Subject: Drone for dropping extinguishing canisters

Hello,

We equip rural fire brigades whose crews often can't reach a hillside or rooftop fire in its first minutes. We need an electric multirotor firefighting drone, 50 a year.

It carries four of our 15 kg powder canisters and drops them one at a time. Each is 192 mm across and 833 mm long, including a lifting eye of 6 mm wire with a 36 mm opening. No canister may fall if power fails. In their place, a middle hook should take one load of up to 60 kg, and we want to clip lamps of up to 1 kg under the body. Fully loaded, it should hover for 0.23 hours, about 14 minutes.

Take-off mass must stay under 250 kg. Our pads allow 5.5 m across the turning propellers. Between flights the crew moves the drone by hand, loaded, through a 4 m door. Hanging canisters need 100 mm of ground clearance. A loaded landing at 1 m/s must leave no lasting bend, and if one motor stops, the drone must still come down under control.

Our chargers are for 18-cell packs, 66.6 V nominal. One person changes the batteries, so none may weigh over 15 kg. The crew must be able to lock the motors off by hand before loading. Expect rain, hose spray and smoke. The body's whole outer skin must be flame-retardant to UL 94 V-0.

A sheet-metal and machine shop will build it. It can't lay up laminates, and we have no money for injection moulds. Leaving aside bought propulsion, batteries and electronics, the parts it makes should cost about 3,000 dollars per aircraft.

Regards,
Equipment office

## Design

**What the load and the pad ask for**

Four canisters are 60 kg. With structure, batteries and propulsion I work with 210 kg at take-off, or 2,060 N. Arms and plates in aluminium may bring that to about 223 kg, an estimate that a scale must settle. Either figure is under 250 kg, so the shop's lack of laminates can be accepted.

The worst cases are full thrust on one arm, a 6 g landing, and a canister that jerks at 3 g: 15 x 9.81 x 3 = 441 N, taken as 450.

**Six rotors**

The bought motor with a 1,600 mm propeller gives 706 N at its peak. Four of them give 2,824 N, only 1.37 times the weight, and losing one ends the flight. Eight need a motor circle of about 2,150 mm radius to keep their discs apart, and so 5.9 m over the tips, which is too wide for the pad. Six on a 1,660 mm radius reach 4,920 mm and give 4,236 N, about twice the weight. Each motor is canted 3 degrees about its arm, in turn left and right, which brings the closest discs to about 50 mm apart.

Ideal hover power is about 17 kW for six such discs; at 61% overall efficiency that becomes 28 kW. This is 4.7 kW a motor, just over its 4.6 kW rating, so the motors' heating in a full hover must be tested. At 223 kg it is 5.1 kW, so a motor with a higher rating is needed, and may add mass.

**Arms that plug in and don't fold**

With the blades folded inward the aircraft is 2 x (1,660 + 83) = 3,486 mm wide and passes the 4 m door. A folding joint would have to carry the arm's whole moment and gains nothing here.

At the collar that moment is 706 N x 1.07 m = 755 N m. A 60 x 2.5 mm tube of 6061-T6 has a section modulus of 6,233 mm3, so it sees 121 MPa against a yield of 240. A 50 mm tube with the same wall would see 179 MPa. The speed controller's clamp also takes 60 mm.

Each root is sawn from an extruded profile and stands between two 3 mm plates of 7075. About 865 N m at its middle becomes a couple of 4.7 kN in the plates. Two 6 mm dowels in each flange take it at 84 MPa in shear. Their holes are reamed through plate and root together, so both dowels share the load.

**Four batteries that also stiffen the frame**

Four packs of 66.6 V and 35 Ah, with dense and dear cells, hold 9.3 kWh. Two larger ones would weigh about 26 kg each, too much for one person; these weigh 13 kg. Each slides in behind its own side door, onto two guide pins and a blind-mating dock, and two thumb screws lock it. Nose and tail bays stay free for the camera and the switches.

Pillars alone would let the plates slide over each other as the frame bends, and would load docks and busbars. So each folded 5052 cradle is as high as the frame and is screwed to both plates with six M4 each. It works as a shear web.

**Legs that are their own spring**

Each wheel carries 515 N standing and 3,090 N at 6 g. The wheels roll outward, so the whole 524 mm from castor swivel to clamp face counts. A hoop of 50 x 5 mm tube has 7,245 mm3 and sees 223 MPa, or 236 MPa if the wheels trail 30 mm further out, against a yield of 240. A 2.5 mm wall would see 384 MPa and fold.

The outer fibre stretches 25 / 100 = 25% in the bend, too much for T6. The hoop is therefore bent annealed, then solution treated, quenched and aged to T6. The skids bend at 250 mm radius, stretch 10%, and are bent as bought; that is close to the limit of T6 and needs a trial bend. Swivel castors let the crew roll the loaded aircraft in any direction.

**Holding and dropping a canister**

An electromagnet would drop its load when power fails. Instead an 8 mm steel bolt runs through a flat hanger, and a servo draws it back 14 mm with a 7 mm crank. Shut, the crank stands at dead centre, so the load rests on bolt and housing. With 310 N allowed for friction under 450 N, the servo needs 310 x 0.007 = 2.2 N m; it is rated at 3.5. A bought 100 kg cargo release hangs in the middle. A small threaded pylon under each leg clamp takes the lamps.

**A shell without moulds**

At 50 a year, cover, fairings and nose are vacuum formed from 2.5 mm PC-ABS V0 over simple tools, which asks for draft and rounded edges. Doors, cheeks and nose window are milled from sheet and bent hot, with no moulding tool. Plates, cradles and brackets are laser-cut, and folded where needed. Round pieces are turned and clamps are milled. These choices serve the price aim.

**Power and signals**

Hover draws 28,000 / 66.6 = 420 A. Two copper rings with spokes carry docks, contactors and sockets bolted between them, so the packs need no leads. Each arm has a 300 A latching contactor with a 225 A fuse, and two 25 mm2 leads inside its tube.

The speed controllers sit out on the arms. In the body they would need three long motor leads an arm instead of two supply leads, and would add their heat to the batteries'. Signal cables rise through two bushed holes in the upper plate, and the safety lamp's through a small one of its own. The flight controller stands on four gel mounts: 2.8 N/mm under 0.28 kg rings at about 16 Hz, below the rotors' 29 Hz in hover.

**Order of assembly and service**

Roots, bulkheads and releases go on the lower plate first, then the busbar stack, landing gear, fairings and wired arms. Cradles slide inward onto their docks. The equipped upper plate closes the frame; packs, doors, propellers and cover follow. In service, packs come out through the doors, and six screws free the cover.

**Check against the brief**

- Canisters one at a time, held without power: met by four separate releases at dead centre. Release under a swinging load is to be tested.
- Middle hook, 60 kg: not shown. The release is rated for 100 kg, or 981 N, but at the canisters' 3 g this load pulls 1,766 N. The maker must confirm that jerk, or a stronger release is needed. Its mounting on the plates needs a proof load.
- Lamps of 1 kg: met. At 3 g sideways, the pylon's 4.6 mm neck sees about 105 MPa with the lamp's centre at the lock pin, 34 mm down, and about 310 MPa with it 100 mm down, against a yield near 480.
- Hover for 0.23 h: missed with these motors, as 5.1 kW each at 223 kg is 11% over their rating. The charge is enough with a fifth kept back: 80% of 9.3 kWh gives 14.6 minutes at 223 kg, where packs of 30 Ah would give about 12.5. That is only 6% over the need, and is used up at about 231 kg, so heavier motors, louvre hoods, lamps and all other additions may together add 8 kg at most. A loaded hover must confirm it, and the cells' peak current must be checked.
- Under 250 kg: met on the estimate of 210 to 223 kg.
- 5.5 m and 4 m: met, with 4.92 m turning and 3.49 m folded.
- Moved by hand when loaded: to be tested. The push over a door sill on 63 mm wheels isn't known, and if it is too heavy, larger wheels are needed. Each castor is rated for 200 kg rolling and carries about 56 at 223 kg. They have no brakes, so on a slope the wheels are chocked.
- Clearance of 100 mm: met, 118 mm with the canisters plumb, less about 5 mm of leg sag.
- Landing at 1 m/s: to be tested. With 5 mm of sag and the rotors carrying the weight, it gives about 4.5 g, and the hoops hold to 6 g. The welded tees and the frame need a drop test. At 223 kg the hoops reach their yield at about 6 g.
- One motor out: to be tested. With the opposite one idle, four still give 2,824 N, but control in yaw is lost, as they can't turn it without tipping it. The flight controller must land it with its heading left free. At 223 kg each of the four then takes 5.1 x 1.5^1.5 = 9.4 kW, about twice its rating, so the test must show that motors and speed controllers last the descent.
- Batteries: met, 13 kg of the 15 allowed, and 18 cells at 66.6 V.
- Motors locked off by hand: met by a three-pole switch behind the rear door. Two poles hold all contactors open, but a broken wire in that circuit, or a contactor that has failed closed, would defeat them alone. So the third pole breaks the contactors' ON line, and a lamp by the switch lights only when no voltage is left behind any of them. An output of each contactor lies in series with it, so a broken wire leaves it dark; while it is dark, nobody loads until the packs are off at their own power buttons, the second barrier.
- Rain and spray: missed at the doors and the nose. The cover is sealed and the busbars are coated and capped, but the door louvres are open behind their mesh. They need hoods of V0 sheet on the outside, as the packs' handles leave no room within, and these may cost cooling. Their shape has to be worked out so that the packs still get enough air and the open doors still clear the arms. Spray also gets in round the camera's lenses, through the opening in the nose window, which needs a rubber collar from its edge back to the camera. Then comes a spray test. The motors, speed controllers, cargo release and stop receiver stand outside, and their makers must state a rating against spray.
- Smoke: open. It can blind the laser rangefinders, so a way to hold height and land without them must be worked out and tried.
- V-0 skin: not shown yet. Acrylic would miss it at the nose window, so this is cut from the shell's V0 sheet. It needn't be clear, as the camera looks out through an opening in it. The painted panels are V0 sheet, but its rating is for bare sheet of a given thickness. Painted samples as thin as the formed corners must pass UL 94, and the rangefinders' ABS snouts in the belly, the stop receiver's ABS case under it and the camera's rubber collar need a V-0 grade.
- Price: not costed here, so the 3,000 dollars stay open. Quotes are needed for the made parts, with the extrusion die, the forming tools, and any forming and heat treatment that the shop must buy in.

Some frame modes are expected near the rotors' 29 Hz, so a vibration test comes before free flight. A mode found there must be moved by changing the stiffness of arms or frame.

The model that follows still lacks stronger motors, louvre hoods and the camera's collar. Next, before its release:

1. Choose motors, then redo mass and hover.
2. Work out the louvre hoods and the camera's collar, and test them with spray.
3. Try out switch and lamp, and the four-motor landing.
4. Settle the middle hook's jerk load, landing in smoke, the V-0 samples and the price.

design.py (build123d, millimetres) builds the pieces and their assembly, and ends with product, the parts list, where each made piece names the folder of its shop programs. Its other words: bodies: what moves as one, the first standing still; joins: how the copies of a body hold; joints: a tree, each at 0 in the pose drawn; stops: copies that meet at the end of a range; loops: pins that close a linkage; followers: pushed along until they touch; cables: drawn only; order: each copy with the way it comes from, and how far; show: about six seconds of the product at work; yearly: how many are made in a year; spec: the ratings, loads, sizes and flows of such a product; drives: what moves each axis; tools: tool points with their payload; balances: it walks, flies, swims or balances; tolerances: datums, sizes and fits that matter, by piece. Part 1 of 4:

FILE: design.py
"""Six-rotor firefighting drone with four drop canisters. The nose points to -x."""
import math
from collections import namedtuple
from functools import cache

from build123d import *


# ---------------------------------------------------------------- Layout
ARM_Z, FRAME_GAP, PLATE_T = 1112, 180, 3
FLOOR_Z, CEILING_Z = ARM_Z - FRAME_GAP / 2, ARM_Z + FRAME_GAP / 2
BELLY_Z, DECK_Z = FLOOR_Z - PLATE_T, CEILING_Z + PLATE_T
ARM_ANGLES = [30 + 60 * k for k in range(6)]
DOOR_ANGLES, NOSE_ANGLE = [0, 60, 120, 240, 300], 180
PACK_ANGLES = DOOR_ANGLES[1:]
HOOK_ANGLES, HOOK_R = [0, 90, 180, 270], 210
MOTOR_R, CANT = 1660, 3
SPINS = [-1, 1] * 3  # 1: anticlockwise from above
HUB_TURNS = [90, 90, 200, 157, 82, 90]

# ---------------------------------------------------------------- Fasteners
# Screws without a lock nut or wave washer have thread locker, or, where they are often undone, a nylon patch; neither is listed as a join
PITCH = {2.5: 0.45, 3: 0.5, 4: 0.7, 5: 0.8, 6: 1, 8: 1.25}
CLEAR = {2.5: 2.9, 3: 3.4, 4: 4.5, 5: 5.5, 6: 6.6, 8: 9}
CAP_HEAD = {3: (5.5, 3, 2.5), 4: (7, 4, 3), 5: (8.5, 5, 4), 6: (10, 6, 5), 8: (13, 8, 6)}  # ISO 4762: across, high, key
BUTTON_HEAD = {2.5: (4.7, 1.4, 1.5), 3: (5.7, 1.65, 2), 4: (7.6, 2.2, 2.5), 5: (9.5, 2.75, 3), 6: (10.5, 3.3, 4), 8: (14, 4.4, 5)}  # ISO 7380
LOCK_NUT = {5: (8, 4.7, 6.2), 6: (10, 5.2, 7)}  # ISO 7040: across flats, hexagon, overall
CLINCH = {4: (5.4, 7.9, 2), 6: (8.7, 11, 4)}  # shank, body, high; nuts and standoffs in the 7075 deck are of hardened stainless steel
STANDOFF = {3: (4.2, 10), 5: (7.1, 14)}  # across, long
WAVE_WASHER = {5: (10, 5.3, 0.5), 8: (16, 8.4, 0.5)}  # DIN 137
DOWEL_PRESS, DOWEL_SLIP = 0.02, 0.03  # holes are reamed so much under and over an ISO 2338 dowel
LEAD_IN, STUD_RELIEF, STUD_TIP = 0.5, (4.6, 2), 0.8  # M6 studs: the relief's diameter and width, the chamfer

# ---------------------------------------------------------------- Centre frame
LOWER_R, UPPER_R = 517, 532
PAYLOAD_T, PAYLOAD_REACH, PAYLOAD_W, PAYLOAD_CORNER = 5, 236, 92, 20
PILLAR_AF, PILLAR_THREAD, PILLAR_STUD, HOOK_PILLAR = 13, 16, 17, (190, -34)
DECK_WINDOW, DECK_WINDOW_R, HAND_HOLE_D, HAND_HOLE_R = (150, 150, 25), 395, 90, 190
NOSE_HATCH, NOSE_HATCH_X, KEY_SLOT_W = (80, 180, 20), -380, 7  # for the camera, and for a driver to the servos' screws
FINGER_D, FINGER_ANGLE = 30, 13  # a notch under each door's free end
LOOM_X, LOOM_D, LOOM_PITCH, DRAIN_D, DRAIN_R = 150, 64, 9, 8, 410
BUSH_WALL, BUSH_PLAY, BUSH_BARB = 1, 0.3, (0.4, 3)  # barb: over the hole's edge, long
BULKHEAD_W, BULKHEAD_T, BULKHEAD_SCREWS = 406, 8, 200  # one stands over each hoop, and takes its landing load to two arm roots
BULKHEAD_TONGUE, TONGUE_PLAY = (13, 30), 0.2  # the tongues lie under the roots' ribs
BULKHEAD_WINDOWS = ((210, 144, 16), (44, 116, 16), 312)  # middle, ends, pitch

# ---------------------------------------------------------------- Arms
TUBE_D, TUBE_WALL, TUBE_IN, TUBE_OUT = 60, 2.5, 320, 1690
COLLAR_D, COLLAR_BORE, ROOT_L = 70, 60.25, 270
LUG_W, LUG_DROP, SLIT_W, SLIT_SAW_D, SLIT_SAW_DROP = 18, 48, 1.6, 63, 56
ROOT_FLANGE = (40, 190)  # from, to along the root
ROOT_WEB, ROOT_FLANGE_T, ROOT_RIB, ROOT_FILLET, ROOT_CORNER = 3, 5, (15, 10), 2, 9
ROOT_BOLTS_X, ROOT_BOLT_Y = (55, 175), 27.5
ROOT_DOWEL, ROOT_DOWELS = (6, 12), [(85, -ROOT_BOLT_Y), (145, ROOT_BOLT_Y)]  # two in each flange take the arm's moment in shear; their holes are reamed through plate and root together
SLIT_ENDS, CLAMP_SCREWS_X, CLAMP_SCREW_DROP = (6, 224), (11, 236, 258), 41  # the inner slit and screw
INDEX_X = 24
KEY_PIN, KEY_X, KEY_TIP, KEY_PLAY, KEY_FLARE = (4, 8), 8, 28.2, 0.1, 1.5  # a notch in the tube's end stops on this pin, and is clocked by it
ESC_R, LEAD_SLOT, GROMMET_LIP, GROMMET_WALL = 1316, (44, 24), 1.5, 2  # the leads pass with their plugs on
TUBE_BUSH_D, TUBE_OPENING = 56, 30  # the bush's flange passes under the key pin

# Motor mount, about the tube's axis under the motor
MOUNT_L, MOUNT_W, MOUNT_BORE, MOUNT_TOP, MOUNT_SPLIT, MOUNT_GAP = 60, 80, 60.1, 43, -6, 1
MOUNT_FLANGE, MOUNT_FLANGE_T, MOUNT_CORNER, MOUNT_FLARE = (100, MOUNT_W), 7, 6, 8
MOUNT_WINDOW, MOUNT_WINDOW_DEEP, MOUNT_WINDOW_R = [(-17, 33), (17, 33), (9, 7), (-9, 7)], 24, 5.5
MOUNT_SCREWS, MOTOR_SCREWS = (44, 69), (88, 56)
MOUNT_HOLE, MOUNT_HOLES, MOUNT_HOLES_Z = (3, 6), 54, 38  # two small holes in each side
CAP_SIDE, CAP_BOTTOM, CAP_FLAT = -17, -38, 38
CAP_SEAT, CAP_POCKET_W, CAP_WINDOW, CAP_WINDOW_Y = -16, 11, (18, 18, 5.5), 24

# ---------------------------------------------------------------- Propulsion unit X15
BELL_D, BELL_WALL, BELL_Z, BELL_TOP, BELL_CAP_D, VENTS, VENT = 166, 4, (20, 58), 72, 150, 14, (25, 5.5)
BASE_D, SHAFT_D, BEARING_D, BEARING_W, BEARING_RACE, BEARINGS_Z = 124, 20, 42, 12, 27, (8, 46)  # 6004 bearings
STATOR_D, STATOR_BORE, STATOR_Z, SLOTS, POLES, TOOTH_W, AIR_GAP = 150, 104, (25, 53), 36, 42, 4.6, 0.6
MAGNETS_D, MAGNET_RING_Z, YOKE_T = BELL_D - 2 * BELL_WALL, (STATOR_Z[0] - 1, STATOR_Z[1] + 1), 2.5  # a steel yoke in the bell's skirt carries the flux behind the magnets
SHAFT_FLANGE_D, SHAFT_FLANGE_Z = 54, (61, 66)  # the hub's screws clamp the bell on this flange of the steel shaft
HUB_SCREWS, HUB_PILOT_D = 28, 12
HUB_L, HUB_W, HUB_T, HUB_CAP_T, PIVOT_R, BUSH_D, STOP_D, STOP_Y = 152, 52, 4, 6, 56, 14, 7, 22
BLADE_ROOT_D, BLADE_ROOT_T, BLADE_NECK, WASHER_D, WASHER_T = 40, 12, 28, 32, 1.5
HUB_CAP_Z = HUB_T + BLADE_ROOT_T + 2 * WASHER_T
BLADE_ROWS = [  # from the pivot: station, chord, thickness, twist, sweep, rise, squareness; without its sag at rest, it clears the controller by 13
    (22, 39, 11.6, 0, 0, 0, 1), (45, 41, 11.6, 4, 0, 0, 0.7), (80, 60, 12, 14, -4, 0, 0.3), (125, 90, 13, 18, -10, 2, 0),
    (180, 108, 13, 17, -13, 4, 0), (260, 108, 12, 15, -13, 5, 0), (360, 98, 10, 13, -11, 4, 0), (470, 84, 8, 11, -9, 2, 0),
    (580, 68, 6, 9, -8, 1, 0), (670, 52, 4.5, 8, -8, 0, 0), (720, 36, 3.2, 7, -12, -1, 0), (744, 14, 1.6, 7, -19, -2, 0)]
ESC_X, ESC_W, ESC_Z, ESC_CHAMFERS, ESC_SEAM = (-81, 109), 88, (54, 84), (8, 20), (70, 0.8)  # seam: height, width and depth
ESC_HUMP, ESC_FIN_H, ESC_FIN_PITCH, ESC_FINS = (-46, -4, 103), 6, 7, 21  # hump: from, to, top
CASE_BOSSES_X, CASE_BOSS, END_SCREWS, END_SCREWS_Z = (-36, 32), (8, 12), 32, 76
SADDLE_L, SADDLE_W, STRAP_SCREWS, STRAP_T = 102, 74, (90, 76), 8
PHASE_X, PHASE_Z, PHASE_PITCH, PLUG_D, PLUG_L = 78, 42, 16, 12, 50
CONTACT_GRIP = 0.06  # a plug is drawn so much over its socket, for its sprung contacts
PHASE_SLACK = [0, 0, 0, 0, 22, 0]  # how far each arm's motor leads bow up

BODY_R, WALL = 520, 2.5
PANEL_Z = (BELLY_Z - ARM_Z, CEILING_Z - 1 - ARM_Z)  # about the arms' axis
FAIRING_W, BOSS_D, BOSS_TOP_D, BOSS_H, BOSS_GAP, NOTCH_R = 206, 116, 86, 16, 0.7, 3.5
DOOR_HALF, SEAM = 18.4, 11.5  # degrees
LOUVRE, LOUVRE_ANGLE, LOUVRE_PITCH, LOUVRE_RADII = (112, 14, 65), 8.35, 48, (1.5, 6)
SCREEN_HALF, SCREEN_H, SCREEN_T = 15.3, 128, 0.5
POST, POST_FACE_R, POST_THREAD = (12, 25), 517.3, 12
HINGE_Z, HINGE_H, HINGE_LEAF, HINGE_T, HINGE_SCREW, KNUCKLE_D = 60, 21, 9.5, 1.2, (6.3, 6), 4
HINGE_AXIS = (BODY_R + 2.4, 13)  # from the hinge post's middle plane
HINGE_OFF = math.degrees(math.atan2(HINGE_AXIS[1], HINGE_AXIS[0]))
HINGE_SCREW_Y = HINGE_AXIS[1] - HINGE_SCREW[0]
STRIP = (4, 12, 150)
MAGNET_D, MAGNET_T, MAGNET_Y, MAGNETS_Z, KEEPER = 10, 5, -6.5, (-45, 0, 45), (8, 0, 3)  # each keeper is a magnet too, glued on as it clings; three pairs pull about 40 N
DOOR_OPEN = 132.5
NOSE_W, BEZEL_W, BEZEL_OUT, BEZEL_TILT, BEZEL_FLANK = 326, 262, 11, 3, 50
NOSE_SLOT, NOSE_SLOT_PITCH, NOSE_SLOT_Z, WINDOW = (41, 84, 6), 49, 34, (14, 100, WALL)  # window: half angle, high, thick
LENS_D, LENS_PITCH, LENS_Z = 26, 30, 39  # the window is open before the lenses, as its sheet is opaque
CHEEK_ANGLE, CHEEK_HALF, CHEEK_HEIGHTS, CHEEK_T = 27.3, 8.7, (46, 19), 5
CHEEK_R, WINDOW_R = BODY_R + CHEEK_T + 0.1, BODY_R - WALL - 0.15
RIM_R, RIM_Z, RIM_H, COVER_DRAFT, COVER_REACH = 538, 1203, 15.5, 3, 558
RIDGE_R, CREASE_R, SHOULDER_R = 14, 8, 9
CREASE, SKIRT_SLOPE = [(-524, -128, 50), (10, -424, 128), (450, -290, 64)], 47
RIDGE, SPINE_SLOPE = [(-512, -100, 68), (15, -388, 166), (395, -238, 150), (500, 0, 62)], 62
RECESS, RECESS_Y, RECESS_DRAFT, RECESS_LIP = (32, 120, 12), 484, 4, 10
COVER_SCREW_R, COVER_SCREW_ANGLES = 510, (62, 90, 132)  # on each side: one in the recess, and two on the rim's flat
COVER_WASHER, COVER_SPACER = (14, 5.3, 1.5), (15, 7.2, STANDOFF[5][1] - PLATE_T)  # they clamp the cover between them
SEAL_T, SEAL_LEG, SEAL_Z = 4.7, 5, (-2, 3)  # over the deck's edge; the cover squeezes it by 26 to 31%

# ---------------------------------------------------------------- Landing gear
LEG_D, HOOP_X, HOOP_Z, HOOP_BEND_R, SPLAY = 50, 428, 990, 100, 20
HOOP_WALL, SKID_WALL = 5, 2.5  # the hoops spring back from 1.3 m/s at 6 g, and take a set of about 5 mm from 2 m/s
SKID_Y, SKID_Z, SKID_TAIL, SKID_BEND_X, SKID_BEND_R, SKID_RISE, SKID_TIP = 660, 135, 772, -655, 250, 28, 82
HOOP_CORNER = SKID_Y - (HOOP_Z - SKID_Z) * math.tan(math.radians(SPLAY))
TEE_D, TEE_BORE, SLEEVE_L, STUB_L, STUB_EAR, CROSS_BOLTS = 55, 50.4, 72, 105, 9, 35  # a stub for the leg, welded on a sleeve for the skid
STUB_BOLTS_Z, COPE_D, LEG_END = (55, 55 + CROSS_BOLTS), TEE_D + 0.1, TEE_D / 2 + 0.1  # the leg stops on the sleeve
HOOP_LEG = (HOOP_Z - SKID_Z) / math.cos(math.radians(SPLAY)) - LEG_END
SKID_CAP_D, SKID_CAP_SPIGOT, SKID_CAP_BORE, SKID_CAP_SCREW = 44.5, 20, 24, 8
CLAMP_Y, CLAMP_W, CLAMP_T, CLAMP_BORE, CLAMP_BOLTS, CLAMP_GAP = 128, 80, 16, 50.1, 66, 1
CLAMP_EAR, CLAMP_BELLY, CLAMP_DROP, CLAMP_RADII = 28, 48, 38, (3.5, 10)
PYLON_X, PYLON_D, PYLON_L, PYLON_STUD, PYLON_EYE = 12, 14, 42, 12, (4, 8)
CASTER_X, CASTER_PLATE, CASTER_BOLTS, CASTER_TURNS = 530, (96, 82, 4), (76, 62), (178, -25, 185, 0)  # they have no brakes: on a slope the wheels are chocked
WHEEL_D, WHEEL_W, TRAIL, AXLE_D, FORK_T, FORK_EYE_R = 63, 32, 30, 10, 4, 16
PAD_T, PAD_BEND_R, PAD_TAB_W, PAD_RELIEF, PAD_INNER, PAD_CORNER = 4, 5, 30, 4, 50.6, 8
CASTER_Z = SKID_Z - LEG_D / 2 - PAD_T

# ---------------------------------------------------------------- Releases, about the link; the bolt points outward
BOLT_D, BOLT_PLAY, BOLT_Z, BOLT_TIP, BOLT_NECK, BOLT_LEAD = 8, 0.05, 11, 9.5, -26, (1.4, 0.8)  # lead-in: long, deep
BOLT_HEAD, GROOVE = (16, 20, 10), (5.7, 4)
CRANK_R, CRANK_SWING, HORN_D = 7, 180, 20  # round 25-tooth servo horn with four M3 on a circle of 14
CRANK_X = BOLT_NECK - BOLT_HEAD[0] / 2 - CRANK_R
HOOK_X, HOOK_Y, HOOK_H, CLEVIS_H, HOOK_CORNER = (-62, -20, 20), (-22, 22, 42), 34, 26, 5.5
CHANNEL_Y, CHANNEL_FLOOR = (-10.5, 30.5), 5.6
BOLT_BUSH, BOLT_BUSH_X, BOLT_BUSH_PRESS = (10, BOLT_D, 15), 4.5, 0.04  # ISO 3547 wrapped bushes, one in each cheek
LINK_POCKET, LINK_POCKET_H = (8, 22.5, 3.2), 22  # pushed up to the pocket's roof, the hanger has its eye round the bolt's path
LINK_MOUTH, LINK_FUNNEL, LINK_WAYS = 1.2, 3.5, (1, 0.5)  # chamfers of pocket and payload plate
HOOK_SCREWS = [(13, -15), (13, 15), (-55, -16), (-55, 36)]
SERVO, SERVO_Y, SERVO_SCREWS, SERVO_EAR, HORN_Z = (20, 40, 38), 10, (10, 48), 2.5, (16.5, 20.5)  # standard servo case
LINK_WIRE, LINK_L, LINK_W = 5, 46, 18
HANGER_T, HANGER_SLOT, HANGER_RIM = 4, (LINK_L + 0.25, 10), 5.5  # its square edge leaves the bolt at once, and can't wedge it back
GATE_GAP, GATE_DROP, GATE_SLEEVE, GATE_TRAVEL = 10, 29, (8, 14), 12
EYE_BORE, EYE_WIRE, CAN_CAP, CAN_D, CAN_L, CAN_SEAMS, LEAN = 36, 6, (140, 53), 192, 728, (165, 572), 5.5
HANG_Z = FLOOR_Z + BOLT_Z + BOLT_D / 2 - BOLT_PLAY  # under load the bolt lies on the bottom of its bore
EYE_Z = HANG_Z - 2 * LINK_L + EYE_WIRE / 2
NECK_D, NECK_H, NECK_BORE, NECK_BOLTS, CARGO_HOLE_D = 50, 39, 15, 32, 12  # bore, bolts and cable hole
CARGO_Z = BELLY_Z - PAYLOAD_T - NECK_H
CARGO_D, CARGO_W, LATCH_DROP, LATCH_TRAVEL, RING_BORE = 66, 60, 63, 12, 26
CARGO_LEVER, CARGO_LEVER_LEAN = (2, 50), 36  # the wire by which it is opened by hand

# ---------------------------------------------------------------- Supply and avionics
PACK, PACK_R, PACK_LEAD, PACK_RECESS = (240, 226, 150), 250, 4, 3
PACK_LOCK_Z, PACK_LOCKS, THUMB_HEAD = 166, 80, (20, 8)
DOCK_Z, DOCK, DOCK_L, DOCK_NOSE, DOCK_FLANGE, DOCK_SCREWS, DOCK_PLAY = FRAME_GAP / 2, (52, 24), 42, 19, (9, 82), 70, 1.5
DOCK_CONTACT, DOCK_CONTACT_X, DOCK_POLES, PACK_PIN_L = (14, 10, 14), 2, 26, 18  # the pack's two pins enter sprung sleeves, which float in the dock and are drawn fast
GUIDE_PIN, GUIDE_TAPER, GUIDE_PINS, GUIDE_THREAD, GUIDE_PLAY = (12, 32), (6, 8), 160, 12, 0.3  # the pins hold the pack before it reaches the dock, which bears no load
SHEET_T, SHEET_R = 2, 2
CRADLE_X, CRADLE_W, CRADLE_H, CRADLE_FOOT, CRADLE_NUTS = (4, 234), PACK[1] + 2, FRAME_GAP - SHEET_T, 22, (190, 256)
CRADLE_WINDOWS = ((80, 170, 12), (80, 100, 12), 104)  # top, sides, pitch
END_WALL_W, END_NUTS, LOCK_TAB = 220, (-16, 110), (110, 26)
TOP_NUTS_W, TOP_END_NUTS_X = 200, 14  # screwed to both plates, the cradles are the frame's shear webs, and keep its loads off docks and busbars
EAR, EAR_TOP, EAR_GAP, EAR_NUTS_Y, EAR_NUTS_Z = (36, 60), 174, 0.1, (88, 102), 164  # an ear of each side wall, long and high, is screwed behind the end wall and closes the corner
BUS_R, BUS_T, BUS_GAP, BUS_SCREW_R, BUS_PLUG_R = (36, 85), 3, 36, 74, 128
SPOKE_W, SPOKE_R, SPOKE_SCREW_R, SPOKE_FILLET = 30, 232, 220, 10
SOCKET_X, SOCKET_W, FUSED_AT = (-9, 22), 14, [(180, 7.5), (180, -7.5), (0, 0)]  # angle and offset: two for the avionics, one for the releases
CONTACTOR_X, CONTACTOR_W, CONTACTOR_PORT_X = (-11, 78), 40, 66
ARM_PLUG, ARM_PLUG_NOSE, ARM_PLUG_PITCH, ARM_PLUG_KEYS = (16, 45), (12, 18), 20, (90, 180)  # the angle between a plug's two keys tells plus from minus
INSULATOR_D, INSULATOR_R, INSULATOR_THREAD = 20, 47, 14
INSULATOR_L = FRAME_GAP / 2 - BUS_GAP / 2 - BUS_T
TRAY, DAMPERS, DAMPER = (190, 140, 2), (166, 116), (14, 22)  # the tray rings at 16 Hz upright and 8 Hz level; the rotors hover at 29 Hz, and their blades pass at 58
CONTROLLER, CONTROLLER_SCREWS, PORT = (96, 64, 26), (84, 52), (4, 12, 5)
CONTROLLER_PORTS = {  # the side that each latching port faces, its offset along that side, and its height
    "motor 1": (0, 16, 18), "motor 5": (0, 0, 18), "motor 6": (0, -16, 18), "rangefinder 1": (0, -8, 10), "commands": (0, 12, 10),
    "motor 2": (180, 0, 18), "motor 3": (180, -16, 18), "motor 4": (180, 16, 18), "drop camera": (180, -16, 10), "camera": (180, 0, 10), "rangefinder 2": (180, 16, 10),
    "supply 1": (270, -24, 14), "satellite 1": (270, 0, 14), "supply 2": (90, 24, 14), "satellite 2": (90, 0, 14), "radio": (90, -24, 14)}
CONVERTER, RELEASE_CONVERTER, CONVERTERS_AT, UNIT_SCREWS = (90, 52, 22), (90, 74, 32), [(-270, -36), (-270, 36), (260, -120)], 104
UNIT_FOOT = (116, 24, 3)
RADIO, RADIO_AT = (90, 56, 20), (260, 120)
GNSS_Y, GNSS_D, GNSS_H = 245, 64, 90
CAMERA_X, CAMERA, CAMERA_SCREWS = -465, (54, 70, 84), 50
SWITCH_X, SWITCH_PANEL, SWITCH_PITCH, SWITCH_DROP, PANEL_SCREWS = 480, (100, 30, 62), 44, 40, 70
SWITCH_NUT, SWITCH_HOLE_D, LAMP_LEAD = (6, 8, 1.6), 6.3, (395, 0)  # the lamp's cable rises through the deck there
BOARD_X, BOARD, BOARD_CORNER, BOARD_SCREWS = 270, (140, 110, 1.6), 3, (130, 100)
BOARD_Z = CEILING_Z + STANDOFF[3][1]
BOARD_PLUGS = {  # the middle of each socket on the interface board
    **{f"contactor {k + 1}": (-56, 37.5 - 15 * k) for k in range(6)}, **{f"pack {k + 1}": (-44, 30 - 20 * k) for k in range(4)},
    **{f"release {k + 1}": (47, 32 - 15 * k) for k in range(5)},
    "receiver": (-41, 47), "commands": (-8, 47), "supply": (38, -45), "safety": (-38, -47), "enable": (-22, -47), "lamp": (62, 0)}
RECEIVER_AT, RECEIVER, RECEIVER_SCREWS = (233, -130), (30, 30, 70), 20
RANGER, DROP_CAMERA, SENSOR_SNOUT, SENSOR_SCREWS = (44, 30, 32), (44, 36, 45), 22, 34
SENSORS_AT = [(30, 465, 70), (210, 465, 70), (150, 465, -70)]  # beside an arm root: a canister swings 16 degrees before it meets a beam, and then leaves the other free
ANTENNA_AT, ANTENNA_L, ANTENNA_TILT, SMA_D, SMA_NUT = (270, -62), 158, 28, 6.6, (6.35, 8, 2)

LOW, HIGH = (Align.CENTER, Align.CENTER, Align.MIN), (Align.CENTER, Align.CENTER, Align.MAX)
UP, DOWN, OUT, IN, LEFT, RIGHT = (0, 0, 1), (0, 0, -1), (1, 0, 0), (-1, 0, 0), (0, 1, 0), (0, -1, 0)
CUT, KEEP = Mode.SUBTRACT, Mode.INTERSECT


# ================================================================ Helpers
def polar(angle, along, across=0):
    c, s = math.cos(math.radians(angle)), math.sin(math.radians(angle))
    return along * c - across * s, along * s + across * c


def corners(x, y, centre=(0, 0)):
    return [(centre[0] + i * x / 2, centre[1] + j * y / 2) for i in (-1, 1) for j in (-1, 1)]


def pair(x, y, centre=(0, 0)):
    return [(centre[0] + i * x / 2, centre[1] + i * y / 2) for i in (-1, 1)]


def facing(point, way):
    """A place whose z axis points that way."""
    return Plane(point, z_dir=way).location


Bore = namedtuple("Bore", "at along d depth kind")  # kind: plain (through), pocket, reamed, tapped (through) or blind (tapped)


def bores(points, along, d, depth, kind="plain"):
    return [Bore(point, along, d, depth, kind) for point in points]


def drill(table):
    """Cuts a table of holes; under a blind thread the pilot runs three pitches on."""
    for hole in table:
        with Locations(facing(hole.at, hole.along)):
            Cylinder(hole.d / 2, hole.depth, align=LOW, mode=CUT)
            if hole.kind == "blind":
                Cylinder((hole.d - PITCH[hole.d]) / 2, hole.depth + 3 * PITCH[hole.d], align=LOW, mode=CUT)
            if hole.kind == "pocket":
                with Locations((0, 0, hole.depth)):
                    Cone(hole.d / 2, 0, 0.3 * hole.d, align=LOW, mode=CUT)


def threads(table):
    return [{"male": False, "d": h.d, "pitch": PITCH[h.d], "from": list(h.at), "to": list(Vector(h.at) + Vector(h.along) * h.depth)}
            for h in table if h.kind in ("tapped", "blind")]


def block(x, y, z, mode=Mode.ADD):
    with Locations((x[0], y[0], z[0])):
        Box(x[1] - x[0], y[1] - y[0], z[1] - z[0], align=Align.MIN, mode=mode)


def ring(outer, inner, z0, z1, mode=Mode.ADD):
    with BuildSketch(Plane.XY.offset(z0)) as face:
        Circle(outer / 2)
        if inner:
            Circle(inner / 2, mode=CUT)
    extrude(face.sketch, z1 - z0, mode=mode)


def turned(points):
    with BuildSketch(Plane.XZ) as section:
        Polygon(*points, align=None)
    revolve(section.sketch, Axis.Z)


def curved(radius, thick, start, end, z0, z1):
    """A piece of a cylinder's wall about z; radius is its outer face."""
    with BuildSketch(Plane.XZ.rotated((0, 0, start))) as section:
        with Locations((radius - thick, z0)):
            Rectangle(thick, z1 - z0, align=Align.MIN)
    revolve(section.sketch, Axis.Z, end - start)


# ================================================================ Standard parts
@cache
def make_cap_screw(d, length):
    across, high, key = CAP_HEAD[d]
    with BuildPart() as screw:
        turned([(0, -length), (0.4 * d, -length), (d / 2, 0.1 * d - length), (d / 2, 0), (across / 2, 0), (across / 2, 0.9 * high), (0.45 * across, high), (0, high)])
        with BuildSketch(Plane.XY.offset(high)):
            RegularPolygon(key / 2, 6, major_radius=False)
        extrude(amount=-0.55 * high, mode=CUT)
    return screw.part


@cache
def make_button_screw(d, length):
    across, high, key = BUTTON_HEAD[d]
    with BuildPart() as screw:
        with BuildSketch(Plane.XZ):
            with BuildLine():
                line = Polyline((0.62 * key, high), (0, high), (0, -length), (0.4 * d, -length), (d / 2, 0.1 * d - length), (d / 2, 0), (across / 2, 0), (across / 2, 0.15 * high))
                RadiusArc(line @ 1, line @ 0, -0.6 * across)
            make_face()
        revolve(axis=Axis.Z)
        with BuildSketch(Plane.XY.offset(high)):
            RegularPolygon(key / 2, 6, major_radius=False)
        extrude(amount=-0.6 * high, mode=CUT)
    return screw.part


@cache
def make_lock_nut(d):
    flats, hexagon, high = LOCK_NUT[d]
    with BuildPart() as nut:
        with BuildSketch():
            RegularPolygon(flats / 2, 6, major_radius=False)
        extrude(amount=hexagon)
        with Locations((0, 0, hexagon)):
            Cone(0.47 * flats, 0.4 * flats, high - hexagon, align=LOW)
        Hole(d / 2)
    return nut.part


@cache
def make_clinch_nut(d):
    shank, across, high = CLINCH[d]
    with BuildPart() as nut:
        ring(across, d, 0, high)
        ring(shank, d, -0.9, 0)
    return nut.part


@cache
def make_dowel(d, length):
    with BuildPart() as dowel:
        Cylinder(d / 2, length, align=LOW)
        chamfer(dowel.edges().filter_by(GeomType.CIRCLE), d / 10)
    return dowel.part


@cache
def make_sleeve(outer, inner, length):
    """Washers, magnets, bushes, bearing rings and press-in standoffs."""
    with BuildPart() as sleeve:
        ring(outer, inner, 0, length)
    return sleeve.part


@cache
def make_cable_bush(hole, plate=PLATE_T, high=1.5):
    """A snap bush with four barbed fingers; its flange lies on z = 0."""
    outer, grip, (barb, long) = (hole - BUSH_PLAY) / 2, -plate - BUSH_PLAY / 2, BUSH_BARB
    inner, flange = outer - BUSH_WALL, hole / 2 + 1.5
    with BuildPart() as bush:
        turned([(inner, high), (inner, grip - long), (outer - 0.3, grip - long), (hole / 2 + barb, grip - 0.4), (hole / 2 + barb, grip), (outer, grip), (outer, 0), (flange, 0), (flange, high)])
        with PolarLocations(0, 2, angular_range=180):
            Box(2 * hole, 1.2, 2 * long - grip, align=HIGH, mode=CUT)
    return bush.part


def make_tube_plug():
    """A ribbed tube insert with a hole for the leads; its soft ribs are drawn as the tube squeezes them."""
    rib = TUBE_D - 2 * TUBE_WALL + 0.08
    with BuildPart() as plug:
        ring(TUBE_BUSH_D, TUBE_OPENING, 0, 2)
        ring(rib - 4, rib - 7, -14, 0)
        for z in (-4, -8, -12):
            ring(rib, rib - 5, z, z + 0.8)
    return plug.part


def make_bush_nut(d, flats, high):
    """The nut on the threaded bush of a switch or an antenna, or on a quick link."""
    with BuildPart() as nut:
        with BuildSketch():
            RegularPolygon(flats / 2, 6, major_radius=False)
            Circle(d / 2, mode=CUT)
        extrude(amount=high)
    return nut.part


def make_switch(wide):
    """A toggle switch; its shoulder bears on the back of the panel."""
    bush = SWITCH_NUT[0] / 2
    with BuildPart() as switch:
        turned([(0, 0), (bush, 0), (bush, 8), (1.4, 8), (1.6, 17), (1, 18), (0, 18)])
        block((-6.5, 6.5), (-wide / 2, wide / 2), (-10, 0))
        block((-5, 5), (-0.4, 0.4), (-15, -10))
    return switch.part


def make_lamp():
    """A panel lamp, held like the switches."""
    bush = SWITCH_NUT[0] / 2
    with BuildPart() as lamp:
        turned([(0, -12), (5, -12), (5, 0), (bush, 0), (bush, 8), (2, 10), (0, 10)])
    return lamp.part


# ================================================================ Centre frame
POST_ANGLES = [angle for arm in ARM_ANGLES for angle in (arm - SEAM, arm + SEAM - HINGE_OFF * (arm + 30 != NOSE_ANGLE))]
POST_R = POST_FACE_R - POST[0] / 2
ROOT_POINTS = [polar(a, TUBE_IN + x, y) for a in ARM_ANGLES for x in ROOT_BOLTS_X for y in (-ROOT_BOLT_Y, ROOT_BOLT_Y)]
PLATE_HOLES = [
    *bores([(x, y, PLATE_T) for x, y in ROOT_POINTS], DOWN, CLEAR[6], PLATE_T),
    *bores([(*polar(a, TUBE_IN + x, y), PLATE_T) for a in ARM_ANGLES for x, y in ROOT_DOWELS], DOWN, ROOT_DOWEL[0] + DOWEL_SLIP, PLATE_T, "reamed")]
BULKHEAD_POINTS = corners(2 * HOOP_X, BULKHEAD_SCREWS)
SENSOR_POINTS = [polar(a, along + side * SENSOR_SCREWS / 2, across) for a, along, across in SENSORS_AT for side in (-1, 1)]
POST_POINTS = [polar(a, POST_R) for a in POST_ANGLES]
CLAMP_POINTS = corners(2 * HOOP_X, 2 * CLAMP_Y)
GEAR_PILLARS = [point for clamp in CLAMP_POINTS for point in pair(CLAMP_BOLTS, 0, clamp)]
HOOK_PILLARS = [polar(a, *HOOK_PILLAR) for a in HOOK_ANGLES]
HOOK_POINTS = [polar(a, HOOK_R + x, y) for a in HOOK_ANGLES for x, y in HOOK_SCREWS]
INSULATOR_POINTS = [polar(a + 45, INSULATOR_R) for a in HOOK_ANGLES]
CRADLE_NUT_POINTS = corners(*CRADLE_NUTS, (sum(CRADLE_X) / 2, 0)) + pair(0, END_NUTS[1], (END_NUTS[0], 0))
TOP_NUT_POINTS = corners(CRADLE_NUTS[0], TOP_NUTS_W, (sum(CRADLE_X) / 2, 0)) + pair(0, END_NUTS[1], (TOP_END_NUTS_X, 0))
CRADLE_POINTS, CRADLE_TOP_POINTS = ([polar(a, PACK_R + x, y) for a in PACK_ANGLES for x, y in points] for points in (CRADLE_NUT_POINTS, TOP_NUT_POINTS))
UNIT_POINTS = [point for at in (*CONVERTERS_AT, RADIO_AT, *pair(0, 2 * GNSS_Y)) for point in pair(UNIT_SCREWS, 0, at)]
PANEL_NUT_X = SHEET_T - SWITCH_PANEL[1] * 2 / 3
HUNG_POINTS = pair(0, CAMERA_SCREWS, (CAMERA_X, 0)) + pair(0, PANEL_SCREWS, (SWITCH_X + PANEL_NUT_X, 0))
BOARD_POINTS = corners(*BOARD_SCREWS, (BOARD_X, 0))
COVER_POINTS = [polar(side * a, COVER_SCREW_R) for side in (-1, 1) for a in COVER_SCREW_ANGLES]


def pierce(*patterns):
    for d, points in patterns:
        with Locations(*points):
            Circle(d / 2, mode=CUT)


def link_opening(wider=0):
    with BuildSketch() as opening:
        RectangleRounded(LINK_POCKET[0] + 2 * wider, LINK_POCKET[1] + 2 * wider, LINK_POCKET[2] + wider)
    return opening.sketch


def pierce_for_releases(middle, wider):
    pierce((CLEAR[6], HOOK_PILLARS + pair(NECK_BOLTS, 0)), (CLEAR[5], HOOK_POINTS + INSULATOR_POINTS), (middle, [(0, 0)]))
    opening = link_opening(wider)
    with PolarLocations(HOOK_R, len(HOOK_ANGLES)):
        add(opening, mode=CUT)


def lower_plate_blank():
    with BuildSketch() as blank:
        Circle(LOWER_R)
        pierce((CLEAR[6], GEAR_PILLARS), (CLEAR[5], POST_POINTS), (CLEAR[4], CRADLE_POINTS + BULKHEAD_POINTS), (CLEAR[3], SENSOR_POINTS + pair(0, RECEIVER_SCREWS, RECEIVER_AT)))
        pierce((DRAIN_D, [RECEIVER_AT] + [polar(a, DRAIN_R) for a in (0, NOSE_ANGLE)]), (SMA_D, [ANTENNA_AT]), (SENSOR_SNOUT + 0.5, [polar(*at) for at in SENSORS_AT]))
        pierce((FINGER_D, [polar(a + FINGER_ANGLE, LOWER_R) for a in DOOR_ANGLES]))
        pierce_for_releases(CARGO_HOLE_D + 4, LINK_WAYS[0])
    return blank.sketch


def make_lower_plate():
    with BuildPart() as plate:
        extrude(lower_plate_blank(), PLATE_T)
        drill(PLATE_HOLES)
    return plate.part


def upper_plate_blank():
    with BuildSketch() as blank:
        Circle(UPPER_R)
        pierce((CLEAR[6], GEAR_PILLARS + HOOK_PILLARS), (CLEAR[5], POST_POINTS))
        pierce((CLEAR[4], HUNG_POINTS + BULKHEAD_POINTS + CRADLE_TOP_POINTS + corners(*DAMPERS)), (CLINCH[4][0], UNIT_POINTS), (STANDOFF[3][0], BOARD_POINTS), (STANDOFF[5][0], COVER_POINTS))
        pierce((HAND_HOLE_D, [(0, 0)] + [polar(a, HAND_HOLE_R) for a in PACK_ANGLES]), (LOOM_D, pair(2 * LOOM_X, 0)), (DRAIN_D, [LAMP_LEAD]))
        with Locations(*[Rot(0, 0, a) * Pos(DECK_WINDOW_R, 0) for a in PACK_ANGLES]):
            RectangleRounded(*DECK_WINDOW, mode=CUT)
        with Locations((NOSE_HATCH_X, 0)):
            RectangleRounded(*NOSE_HATCH, mode=CUT)
        with Locations(*[Rot(0, 0, a) * Pos(HOOK_R + CRANK_X, y) for a in HOOK_ANGLES[1::2] for _, y in pair(0, SERVO_SCREWS[1], (0, SERVO_Y))]):
            SlotCenterToCenter(SERVO_SCREWS[0], KEY_SLOT_W, mode=CUT)
    return blank.sketch


def make_upper_plate():
    with BuildPart() as plate:
        extrude(upper_plate_blank(), PLATE_T)
        drill(PLATE_HOLES)
    return plate.part


def payload_plate_blank():
    with BuildSketch() as cross:
        Rectangle(2 * PAYLOAD_REACH, PAYLOAD_W)
        Rectangle(PAYLOAD_W, 2 * PAYLOAD_REACH)
        fillet(cross.vertices(), PAYLOAD_CORNER)
        pierce_for_releases(CARGO_HOLE_D, LINK_WAYS[1])
    return cross.sketch


def make_payload_plate():
    with BuildPart() as plate:
        extrude(payload_plate_blank(), PAYLOAD_T)
        ways = [wire for wire in plate.faces().sort_by(Axis.Z)[0].inner_wires() if len(wire.edges()) > 1]
        chamfer([edge for wire in ways for edge in wire.edges()], LINK_FUNNEL)
    return plate.part


BULKHEAD_HOLES = [Bore((x, y, BULKHEAD_T / 2), (0, -math.copysign(1, y), 0), 4, 10, "blind") for x, y in corners(BULKHEAD_SCREWS, FRAME_GAP)]


def bulkhead_blank():
    (long, high), (middle, end, pitch) = BULKHEAD_TONGUE, BULKHEAD_WINDOWS
    with BuildSketch() as blank:
        Rectangle(BULKHEAD_W, FRAME_GAP)
        with GridLocations(0, FRAME_GAP - 2 * (ROOT_RIB[1] + TONGUE_PLAY) - high, 1, 2):
            Rectangle(BULKHEAD_W + 2 * long, high)
        RectangleRounded(*middle, mode=CUT)
        with GridLocations(pitch, 0, 2, 1):
            RectangleRounded(*end, mode=CUT)
    return blank.sketch


def make_gear_bulkhead():
    with BuildPart() as bulkhead:
        extrude(bulkhead_blank(), BULKHEAD_T)
        drill(BULKHEAD_HOLES)
    return bulkhead.part


def stud(length):
    """The outline of an M6 stud that stands on z = 0, from its shoulder to its tip."""
    neck, wide = STUD_RELIEF
    return [(neck / 2, 0), (neck / 2, wide), (3, wide), (3, length - STUD_TIP), (3 - STUD_TIP, length), (0, length)]


def stud_thread(length):
    return [{"male": True, "d": 6, "pitch": PITCH[6], "from": [0, 0, STUD_RELIEF[1]], "to": [0, 0, length]}]


def make_pillar():
    r = PILLAR_AF / 2
    with BuildPart() as pillar:
        turned([(0, -FRAME_GAP), (r - LEAD_IN, -FRAME_GAP), (r + 2, 2 + LEAD_IN - FRAME_GAP), (r + 2, -2 - LEAD_IN), (r - LEAD_IN, 0), *stud(PILLAR_STUD)])
        with BuildSketch():
            RegularPolygon(r, 6, major_radius=False)
        extrude(amount=FRAME_GAP, both=True, mode=KEEP)
        drill(bores([(0, 0, -FRAME_GAP)], UP, 6, PILLAR_THREAD, "blind"))
    return pillar.part


# ================================================================ Arms
ROOT_HOLES = [
    *[hole for z in (1, -1) for hole in bores([(x, y, z * FRAME_GAP / 2) for x in ROOT_BOLTS_X for y in (-ROOT_BOLT_Y, ROOT_BOLT_Y)], (0, 0, -z), 6, ROOT_RIB[1], "tapped")],
    *bores([(x, -LUG_W / 2, -CLAMP_SCREW_DROP) for x in CLAMP_SCREWS_X], LEFT, CLEAR[5], LUG_W / 2),
    *bores([(x, 0, -CLAMP_SCREW_DROP) for x in CLAMP_SCREWS_X], LEFT, 5, LUG_W / 2, "tapped"),
    *bores([(INDEX_X, -COLLAR_D / 2, 0)], LEFT, 5, 6, "tapped"),
    *[Bore((x, y, z * FRAME_GAP / 2), (0, 0, -z), ROOT_DOWEL[0] - DOWEL_PRESS, ROOT_RIB[1], "reamed") for z in (1, -1) for x, y in ROOT_DOWELS],
    Bore((KEY_X, 0, COLLAR_D / 2 + 1), DOWN, KEY_PIN[0] - DOWEL_PRESS, 7, "reamed")]
ROOT_NOTCHES = [  # where webs and flanges are milled off the ring: the inside corner, and the ways in which the notch opens
    (x, z, along, up) for x, along in zip(ROOT_FLANGE, (-1, 1)) for z, up in ((COLLAR_D / 2 + 0.2, 1), (-LUG_DROP, -1))]


def root_cells(corner=0):
    """The two triangles between the webs, from ring and lug out to the ribs."""
    y, z = ROOT_BOLT_Y - ROOT_RIB[0] / 2, FRAME_GAP / 2 - ROOT_FLANGE_T
    with BuildSketch() as cells:
        Polygon((0, COLLAR_D / 2 - 1), (y, z), (-y, z), align=None)
        Polygon((0, -LUG_DROP), (-y, -z), (y, -z), align=None)
        if corner:
            fillet(cells.vertices(), corner)
    return cells.sketch


def root_section(bore=COLLAR_BORE):
    """The extruded profile: a ring with its clamp lug, braced to each of two flanges by a V of webs."""
    with BuildSketch() as section:
        add(root_cells())
        offset(amount=ROOT_WEB, kind=Kind.INTERSECTION)
        Circle(COLLAR_D / 2)
        Rectangle(LUG_W, LUG_DROP, align=(Align.CENTER, Align.MAX))
        with GridLocations(0, FRAME_GAP - ROOT_FLANGE_T, 1, 2):
            Rectangle(COLLAR_D, ROOT_FLANGE_T)
        with GridLocations(2 * ROOT_BOLT_Y, FRAME_GAP - ROOT_RIB[1], 2, 2):
            Rectangle(*ROOT_RIB)
        fillet([v for v in section.vertices() if abs(v.X) < ROOT_BOLT_Y and abs(abs(v.X) - LUG_W / 2) > 0.01], ROOT_FILLET)
        fillet([v for v in section.vertices() if abs(abs(v.X) - LUG_W / 2) < 0.01], 1)
        add(root_cells(ROOT_FILLET), mode=CUT)
        Circle(bore / 2, mode=CUT)
    return section.sketch


def make_arm_root():
    with BuildPart() as root:
        extrude(Plane.YZ * root_section(), ROOT_L, dir=OUT)
        chamfer([e for e in root.edges().filter_by(GeomType.CIRCLE) if abs(e.radius - COLLAR_BORE / 2) < 0.01], LEAD_IN)
        with BuildSketch(Plane.XZ):
            with Locations(*[(x + along * ROOT_L / 2, z + up * FRAME_GAP / 2) for x, z, along, up in ROOT_NOTCHES]):
                RectangleRounded(ROOT_L, FRAME_GAP, ROOT_CORNER)
        extrude(amount=COLLAR_D, both=True, mode=CUT)
        with BuildSketch(Plane.XZ):
            for end, past in zip(SLIT_ENDS, (-SLIT_SAW_D, ROOT_L + SLIT_SAW_D)):
                with Locations(((end + past) / 2, -SLIT_SAW_DROP)):
                    SlotCenterToCenter(abs(past - end), SLIT_SAW_D)
        extrude(amount=SLIT_W / 2, both=True, mode=CUT)
        drill(ROOT_HOLES)
    return root.part


TUBE_L = TUBE_OUT - TUBE_IN
TUBE_HOLES = [  # one of the two holes at the tip takes the screw that sets the motor's cant
    *bores([(INDEX_X, -TUBE_D / 2, 0)], LEFT, 5.2, 6),
    *[Bore((MOTOR_R - TUBE_IN, *polar(a, TUBE_D / 2)), (0, *polar(a, -1)), 4.2, 6, "plain") for a in (CANT, 180 - CANT)]]


def lead_slot(wider=0):
    with BuildSketch() as slot:
        SlotOverall(*[size + 2 * wider for size in LEAD_SLOT])
    return slot.sketch

def key_notch():
    """With its flared mouth, which runs on past the tube's end."""
    half, past = (KEY_PIN[0] + KEY_PLAY) / 2, 2 * KEY_PIN[0]
    with BuildSketch() as notch:
        with BuildLine():
            side = [(KEY_X, half), (KEY_FLARE, half), (-past, half + KEY_FLARE + past)]
            line = Polyline(*side, *[(x, -y) for x, y in reversed(side)])
            ThreePointArc(line @ 1, (KEY_X + half, 0), line @ 0)
        make_face()
    return notch.sketch


@cache
def make_arm_tube():
    with BuildPart() as tube:
        with BuildSketch(Plane.YZ):
            Circle(TUBE_D / 2)
            Circle(TUBE_D / 2 - TUBE_WALL, mode=CUT)
        extrude(amount=TUBE_L)
        chamfer(tube.edges().filter_by(GeomType.CIRCLE).group_by(SortBy.RADIUS)[-1], LEAD_IN)
        for opening in (key_notch(), Pos(ESC_R - TUBE_IN, 0) * lead_slot()):
            extrude(opening, TUBE_D, dir=UP, mode=CUT)
        drill(TUBE_HOLES)
    return tube.part


def make_grommet():
    with BuildPart() as grommet:
        extrude(lead_slot(GROMMET_LIP), TUBE_D)
        Cylinder(TUBE_D / 2 + GROMMET_LIP, TUBE_D, rotation=(0, 90, 0), mode=KEEP)
        Cylinder(TUBE_D / 2 - TUBE_WALL - GROMMET_LIP, TUBE_D, rotation=(0, 90, 0), mode=CUT)
        add(Pos(TUBE_IN - ESC_R, 0, 0) * make_arm_tube(), mode=CUT)
        extrude(lead_slot(-GROMMET_WALL), TUBE_D, mode=CUT)
    return grommet.part


FLANGE_Z = MOUNT_TOP - MOUNT_FLANGE_T
SADDLE_HOLES = [
    *bores([(x, y, MOUNT_TOP) for x, y in corners(*MOTOR_SCREWS)], DOWN, CLEAR[6], MOUNT_FLANGE_T),
    *bores([(x, y, MOUNT_SPLIT) for x, y in corners(*MOUNT_SCREWS)], UP, 5, 13, "blind"),
    *bores([(0, -MOUNT_W / 2, 0)], LEFT, 4, 11, "tapped"),
    *[Bore((x, y, MOUNT_HOLES_Z), (0, -math.copysign(1, y), 0), *MOUNT_HOLE, "pocket") for x, y in corners(MOUNT_HOLES, MOUNT_W)]]


def mount_window():
    with BuildSketch() as window:
        Polygon(*reversed(MOUNT_WINDOW), align=None)
        fillet(window.vertices(), MOUNT_WINDOW_R)
    return window.sketch


def make_motor_saddle():
    with BuildPart() as saddle:
        with BuildSketch(Plane.XZ):
            x, z = MOUNT_L / 2, FLANGE_Z - MOUNT_FLARE
            Polygon((-x, MOUNT_SPLIT), (x, MOUNT_SPLIT), (x, z), (x + MOUNT_FLARE, FLANGE_Z), (-x - MOUNT_FLARE, FLANGE_Z), (-x, z), align=None)
        extrude(amount=MOUNT_W / 2, both=True)
        with BuildSketch(Plane.XY.offset(FLANGE_Z)):
            RectangleRounded(*MOUNT_FLANGE, MOUNT_CORNER)
        extrude(amount=MOUNT_FLANGE_T)
        Cylinder(MOUNT_BORE / 2, 2 * MOUNT_L, rotation=(0, 90, 0), mode=CUT)
        for y in (MOUNT_W / 2, MOUNT_WINDOW_DEEP - MOUNT_W / 2):
            extrude(Plane.XZ.offset(-y) * mount_window(), MOUNT_WINDOW_DEEP, dir=RIGHT, mode=CUT)
        drill(SADDLE_HOLES)
    return saddle.part


CAP_TOP = MOUNT_SPLIT - MOUNT_GAP
CAP_HOLES = bores([(x, y, CAP_SEAT) for x, y in corners(*MOUNT_SCREWS)], UP, CLEAR[5], CAP_TOP - CAP_SEAT)


def motor_cap_section():
    with BuildSketch() as section:
        y = MOUNT_W / 2
        Polygon((y, CAP_TOP), (-y, CAP_TOP), (-y, CAP_SIDE), (-CAP_FLAT / 2, CAP_BOTTOM), (CAP_FLAT / 2, CAP_BOTTOM), (y, CAP_SIDE), align=None)
        Circle(MOUNT_BORE / 2, mode=CUT)
    return section.sketch


def make_motor_cap():
    with BuildPart() as cap:
        extrude(Plane.YZ * motor_cap_section(), MOUNT_L / 2, both=True)
        with BuildSketch(Plane.XY.offset(CAP_SEAT)):
            with Locations(*corners(MOUNT_SCREWS[0], MOUNT_SCREWS[1] + CAP_POCKET_W)):
                SlotCenterToCenter(CAP_POCKET_W, CAP_POCKET_W, rotation=90)
        extrude(amount=CAP_BOTTOM, mode=CUT)
        with BuildSketch():
            with GridLocations(0, 2 * CAP_WINDOW_Y, 1, 2):
                RectangleRounded(*CAP_WINDOW)
        extrude(amount=CAP_BOTTOM, mode=CUT)
        drill(CAP_HOLES)
    return cap.part


# ================================================================ Propulsion unit (bought), about the motor's foot
BASE_HOLES = bores([(x, y, 0) for x, y in corners(*MOTOR_SCREWS)], UP, 6, 12, "tapped")
BELL_HOLES = bores([(x, y, BELL_TOP) for x, y in corners(HUB_SCREWS, HUB_SCREWS)], DOWN, CLEAR[5], BELL_TOP - SHAFT_FLANGE_Z[1])
SHAFT_HOLES = bores([(x, y, SHAFT_FLANGE_Z[1]) for x, y in corners(HUB_SCREWS, HUB_SCREWS)], DOWN, 5, SHAFT_FLANGE_Z[1] - SHAFT_FLANGE_Z[0], "tapped")
PHASE_PORT = (BASE_D / 2 + 6, 7)


def make_motor_base():
    seat, (low, high) = BEARING_D / 2, BEARINGS_Z
    with BuildPart() as base:
        turned([(seat, 0), (BASE_D / 2, 0), (BASE_D / 2, 14), (74, 17), (74, 19), (STATOR_BORE / 2, 19), (STATOR_BORE / 2, STATOR_Z[1]), (48, STATOR_Z[1]), (48, 19), (44, 16), (44, 5),
                (26, 5), (26, high + BEARING_W), (seat, high + BEARING_W), (seat, high), (18.5, high), (18.5, low + BEARING_W), (seat, low + BEARING_W)])
        with PolarLocations(BASE_D / 2, 10, 18):
            Box(8, 5, 15, align=LOW)
        block((-PHASE_PORT[0], -BASE_D / 2 + 4), (-18, 18), (0, 15))
        drill(BASE_HOLES)
    return base.part


def stator_teeth():
    with BuildSketch() as teeth:
        with PolarLocations((STATOR_D + STATOR_BORE) / 4, SLOTS):
            Rectangle((STATOR_D - STATOR_BORE) / 2 - 2, TOOTH_W)
    return teeth.sketch


def make_motor_stator():
    with BuildPart() as stator:
        with BuildSketch(Plane.XY.offset(STATOR_Z[0])):
            Circle(STATOR_BORE / 2 + 5)
            Circle(STATOR_BORE / 2, mode=CUT)
            add(stator_teeth())
            with PolarLocations(STATOR_D / 2 - 1.2, SLOTS):
                Rectangle(2, 10.5)
        extrude(amount=STATOR_Z[1] - STATOR_Z[0])
    return stator.part


def make_motor_winding():
    with BuildPart() as winding:
        ring(STATOR_D - 5, STATOR_BORE + 11, STATOR_Z[0] - 4, STATOR_Z[1] + 4)
        extrude(Pos(0, 0, STATOR_Z[0]) * stator_teeth(), STATOR_Z[1] - STATOR_Z[0], mode=CUT)
        with Locations((0, 0, STATOR_Z[0] - 2)), PolarLocations((STATOR_D + STATOR_BORE) / 4, SLOTS, 180 / SLOTS):
            Box(24, 1, 40, align=LOW, mode=CUT)
    return winding.part


def make_motor_magnets():
    with BuildPart() as magnets:
        with BuildSketch(Plane.XY.offset(MAGNET_RING_Z[0])):
            Circle(MAGNETS_D / 2)
            Circle(STATOR_D / 2 + AIR_GAP, mode=CUT)
            with PolarLocations(STATOR_D / 2 + AIR_GAP, POLES):
                Rectangle(5, 1.5, mode=CUT)
        extrude(amount=MAGNET_RING_Z[1] - MAGNET_RING_Z[0])
    return magnets.part


def make_motor_yoke():
    with BuildPart() as yoke:
        ring(MAGNETS_D + 2 * YOKE_T, MAGNETS_D, *MAGNET_RING_Z)
    return yoke.part


def make_motor_shaft():
    journal, flange, (under, seat), end, shoulder = SHAFT_D / 2, SHAFT_FLANGE_D / 2, SHAFT_FLANGE_Z, BEARINGS_Z[0] + 0.2, BEARINGS_Z[1] + BEARING_W
    with BuildPart() as shaft:
        turned([(4, end), (journal, end), (journal, shoulder), (13, shoulder), (13, under), (flange, under), (flange, seat), (journal, seat), (journal, BELL_TOP - 0.5),
                (HUB_PILOT_D / 2, BELL_TOP - 0.5), (HUB_PILOT_D / 2, BELL_TOP + 3), (0, BELL_TOP + 3), (0, 26), (4, 26)])
        drill(SHAFT_HOLES)
    return shaft.part


def make_motor_bell():
    outer, inner, (skirt, shoulder) = BELL_D / 2, BELL_D / 2 - BELL_WALL, BELL_Z
    with BuildPart() as bell:
        turned([(SHAFT_D / 2, SHAFT_FLANGE_Z[1]), (SHAFT_FLANGE_D / 2 + 3, SHAFT_FLANGE_Z[1]), (33, BELL_TOP - 3), (BELL_CAP_D / 2 - 2, BELL_TOP - 3),
                (inner - 2, shoulder + 1), (inner, shoulder - 1), (inner, skirt), (outer - 1, skirt), (outer, skirt + 1), (outer, shoulder), (outer - 2, shoulder + 2),
                (BELL_CAP_D / 2 + 2, BELL_TOP - 2), (BELL_CAP_D / 2, BELL_TOP), (SHAFT_D / 2, BELL_TOP)])
        ring(MAGNETS_D + 2 * YOKE_T, 0, skirt, MAGNET_RING_Z[1], mode=CUT)
        with Locations((0, 0, shoulder + 6)), PolarLocations(inner - 1, VENTS):
            Box(14, *VENT, mode=CUT)
        drill(BELL_HOLES)
    return bell.part


def make_shaft_screw():
    with BuildPart() as screw:
        turned([(0, 3), (12, 3), (13, 4), (13, BEARINGS_Z[0]), (4, BEARINGS_Z[0]), (4, 22), (0, 22)])
    return screw.part


HUB_HOLES = bores([(x, 0, HUB_CAP_Z - 0.2) for x in (-PIVOT_R, PIVOT_R)], DOWN, 8, HUB_CAP_Z - 0.2, "tapped")
STOP_POINTS = corners(2 * PIVOT_R - BLADE_ROOT_D - STOP_D - 0.1, 2 * STOP_Y)


def make_hub():
    with BuildPart() as hub:
        with BuildSketch():
            SlotOverall(HUB_L, HUB_W)
            pierce((CLEAR[5], corners(HUB_SCREWS, HUB_SCREWS)), (HUB_PILOT_D + 0.05, [(0, 0)]))
        extrude(amount=HUB_T)
        with BuildSketch():
            with Locations(*pair(2 * PIVOT_R, 0)):
                Circle(BUSH_D / 2)
            with Locations(*STOP_POINTS):
                Circle(STOP_D / 2)
        extrude(amount=HUB_CAP_Z - 0.2)
        drill(HUB_HOLES)
    return hub.part


def make_hub_cap():
    with BuildPart() as cap:
        with BuildSketch():
            SlotOverall(HUB_L, HUB_W)
            pierce((8.2, pair(2 * PIVOT_R, 0)), (14, [(0, 0)]))
            with GridLocations(48, 0, 2, 1):
                RectangleRounded(22, 26, 6, mode=CUT)
        extrude(amount=HUB_CAP_T)
        chamfer(cap.faces().sort_by(Axis.Z)[-1].outer_wire().edges(), 2)
    return cap.part


def aerofoil(chord, thick, squareness):
    turns = [k * math.pi / 8 for k in range(16)]
    power, nose = 1 - 0.65 * squareness, 0.5 * (1 - squareness)
    return [(chord / 2 * math.cos(t), thick / 2 * math.copysign(abs(round(math.sin(t), 6)) ** power, math.sin(t)) * (1 + nose * math.cos(t)) + 0.05 * nose * chord * math.sin(t) ** 2) for t in turns]


@cache
def make_blade_ccw():
    with BuildPart() as blade:
        for station, chord, thick, twist, sweep, rise, squareness in BLADE_ROWS:
            with BuildSketch(Plane.YZ.offset(station) * Pos(sweep, rise) * Rot(0, 0, twist)):
                with BuildLine():
                    Spline(*aerofoil(chord, thick, squareness), periodic=True)
                make_face()
        loft()
        with BuildSketch():
            Circle(BLADE_ROOT_D / 2)
            Rectangle(BLADE_NECK, BLADE_ROOT_D, align=(Align.MIN, Align.CENTER))
            Circle(BUSH_D / 2 + 0.05, mode=CUT)
        extrude(amount=BLADE_ROOT_T / 2, both=True)
    return blade.part


def make_blade_cw():
    with BuildPart() as blade:
        add(make_blade_ccw())
        mirror(about=Plane.XZ, mode=Mode.REPLACE)
    return blade.part


CASE_BOSSES = [(x, side * (ESC_W / 2 - 1)) for x in CASE_BOSSES_X for side in (-1, 1)]
CASE_HOLES = [
    *[hole for z, along in ((0, UP), (CASE_BOSS[1], DOWN)) for hole in bores([(x, y, ESC_Z[0] + z) for x, y in CASE_BOSSES], along, 3, CASE_BOSS[1] / 2, "tapped")],
    *bores([(ESC_X[1], y, END_SCREWS_Z) for _, y in pair(0, END_SCREWS)], IN, 3, CASE_BOSS[1] / 2, "tapped")]
ESC_HOLES = bores([(x, y, 0.5) for x, y in corners(*STRAP_SCREWS)], UP, 4, 12, "tapped") + CASE_HOLES
PHASE_YS = (-PHASE_PITCH, 0, PHASE_PITCH)


def case_outline(inset=0):
    with BuildSketch() as outline:
        with Locations((sum(ESC_X) / 2, 0)):
            Rectangle(ESC_X[1] - ESC_X[0] - 2 * inset, ESC_W - 2 * inset)
        for end, size in zip((0, -1), ESC_CHAMFERS):
            chamfer(outline.vertices().group_by(Axis.X)[end], size)
    return outline.sketch
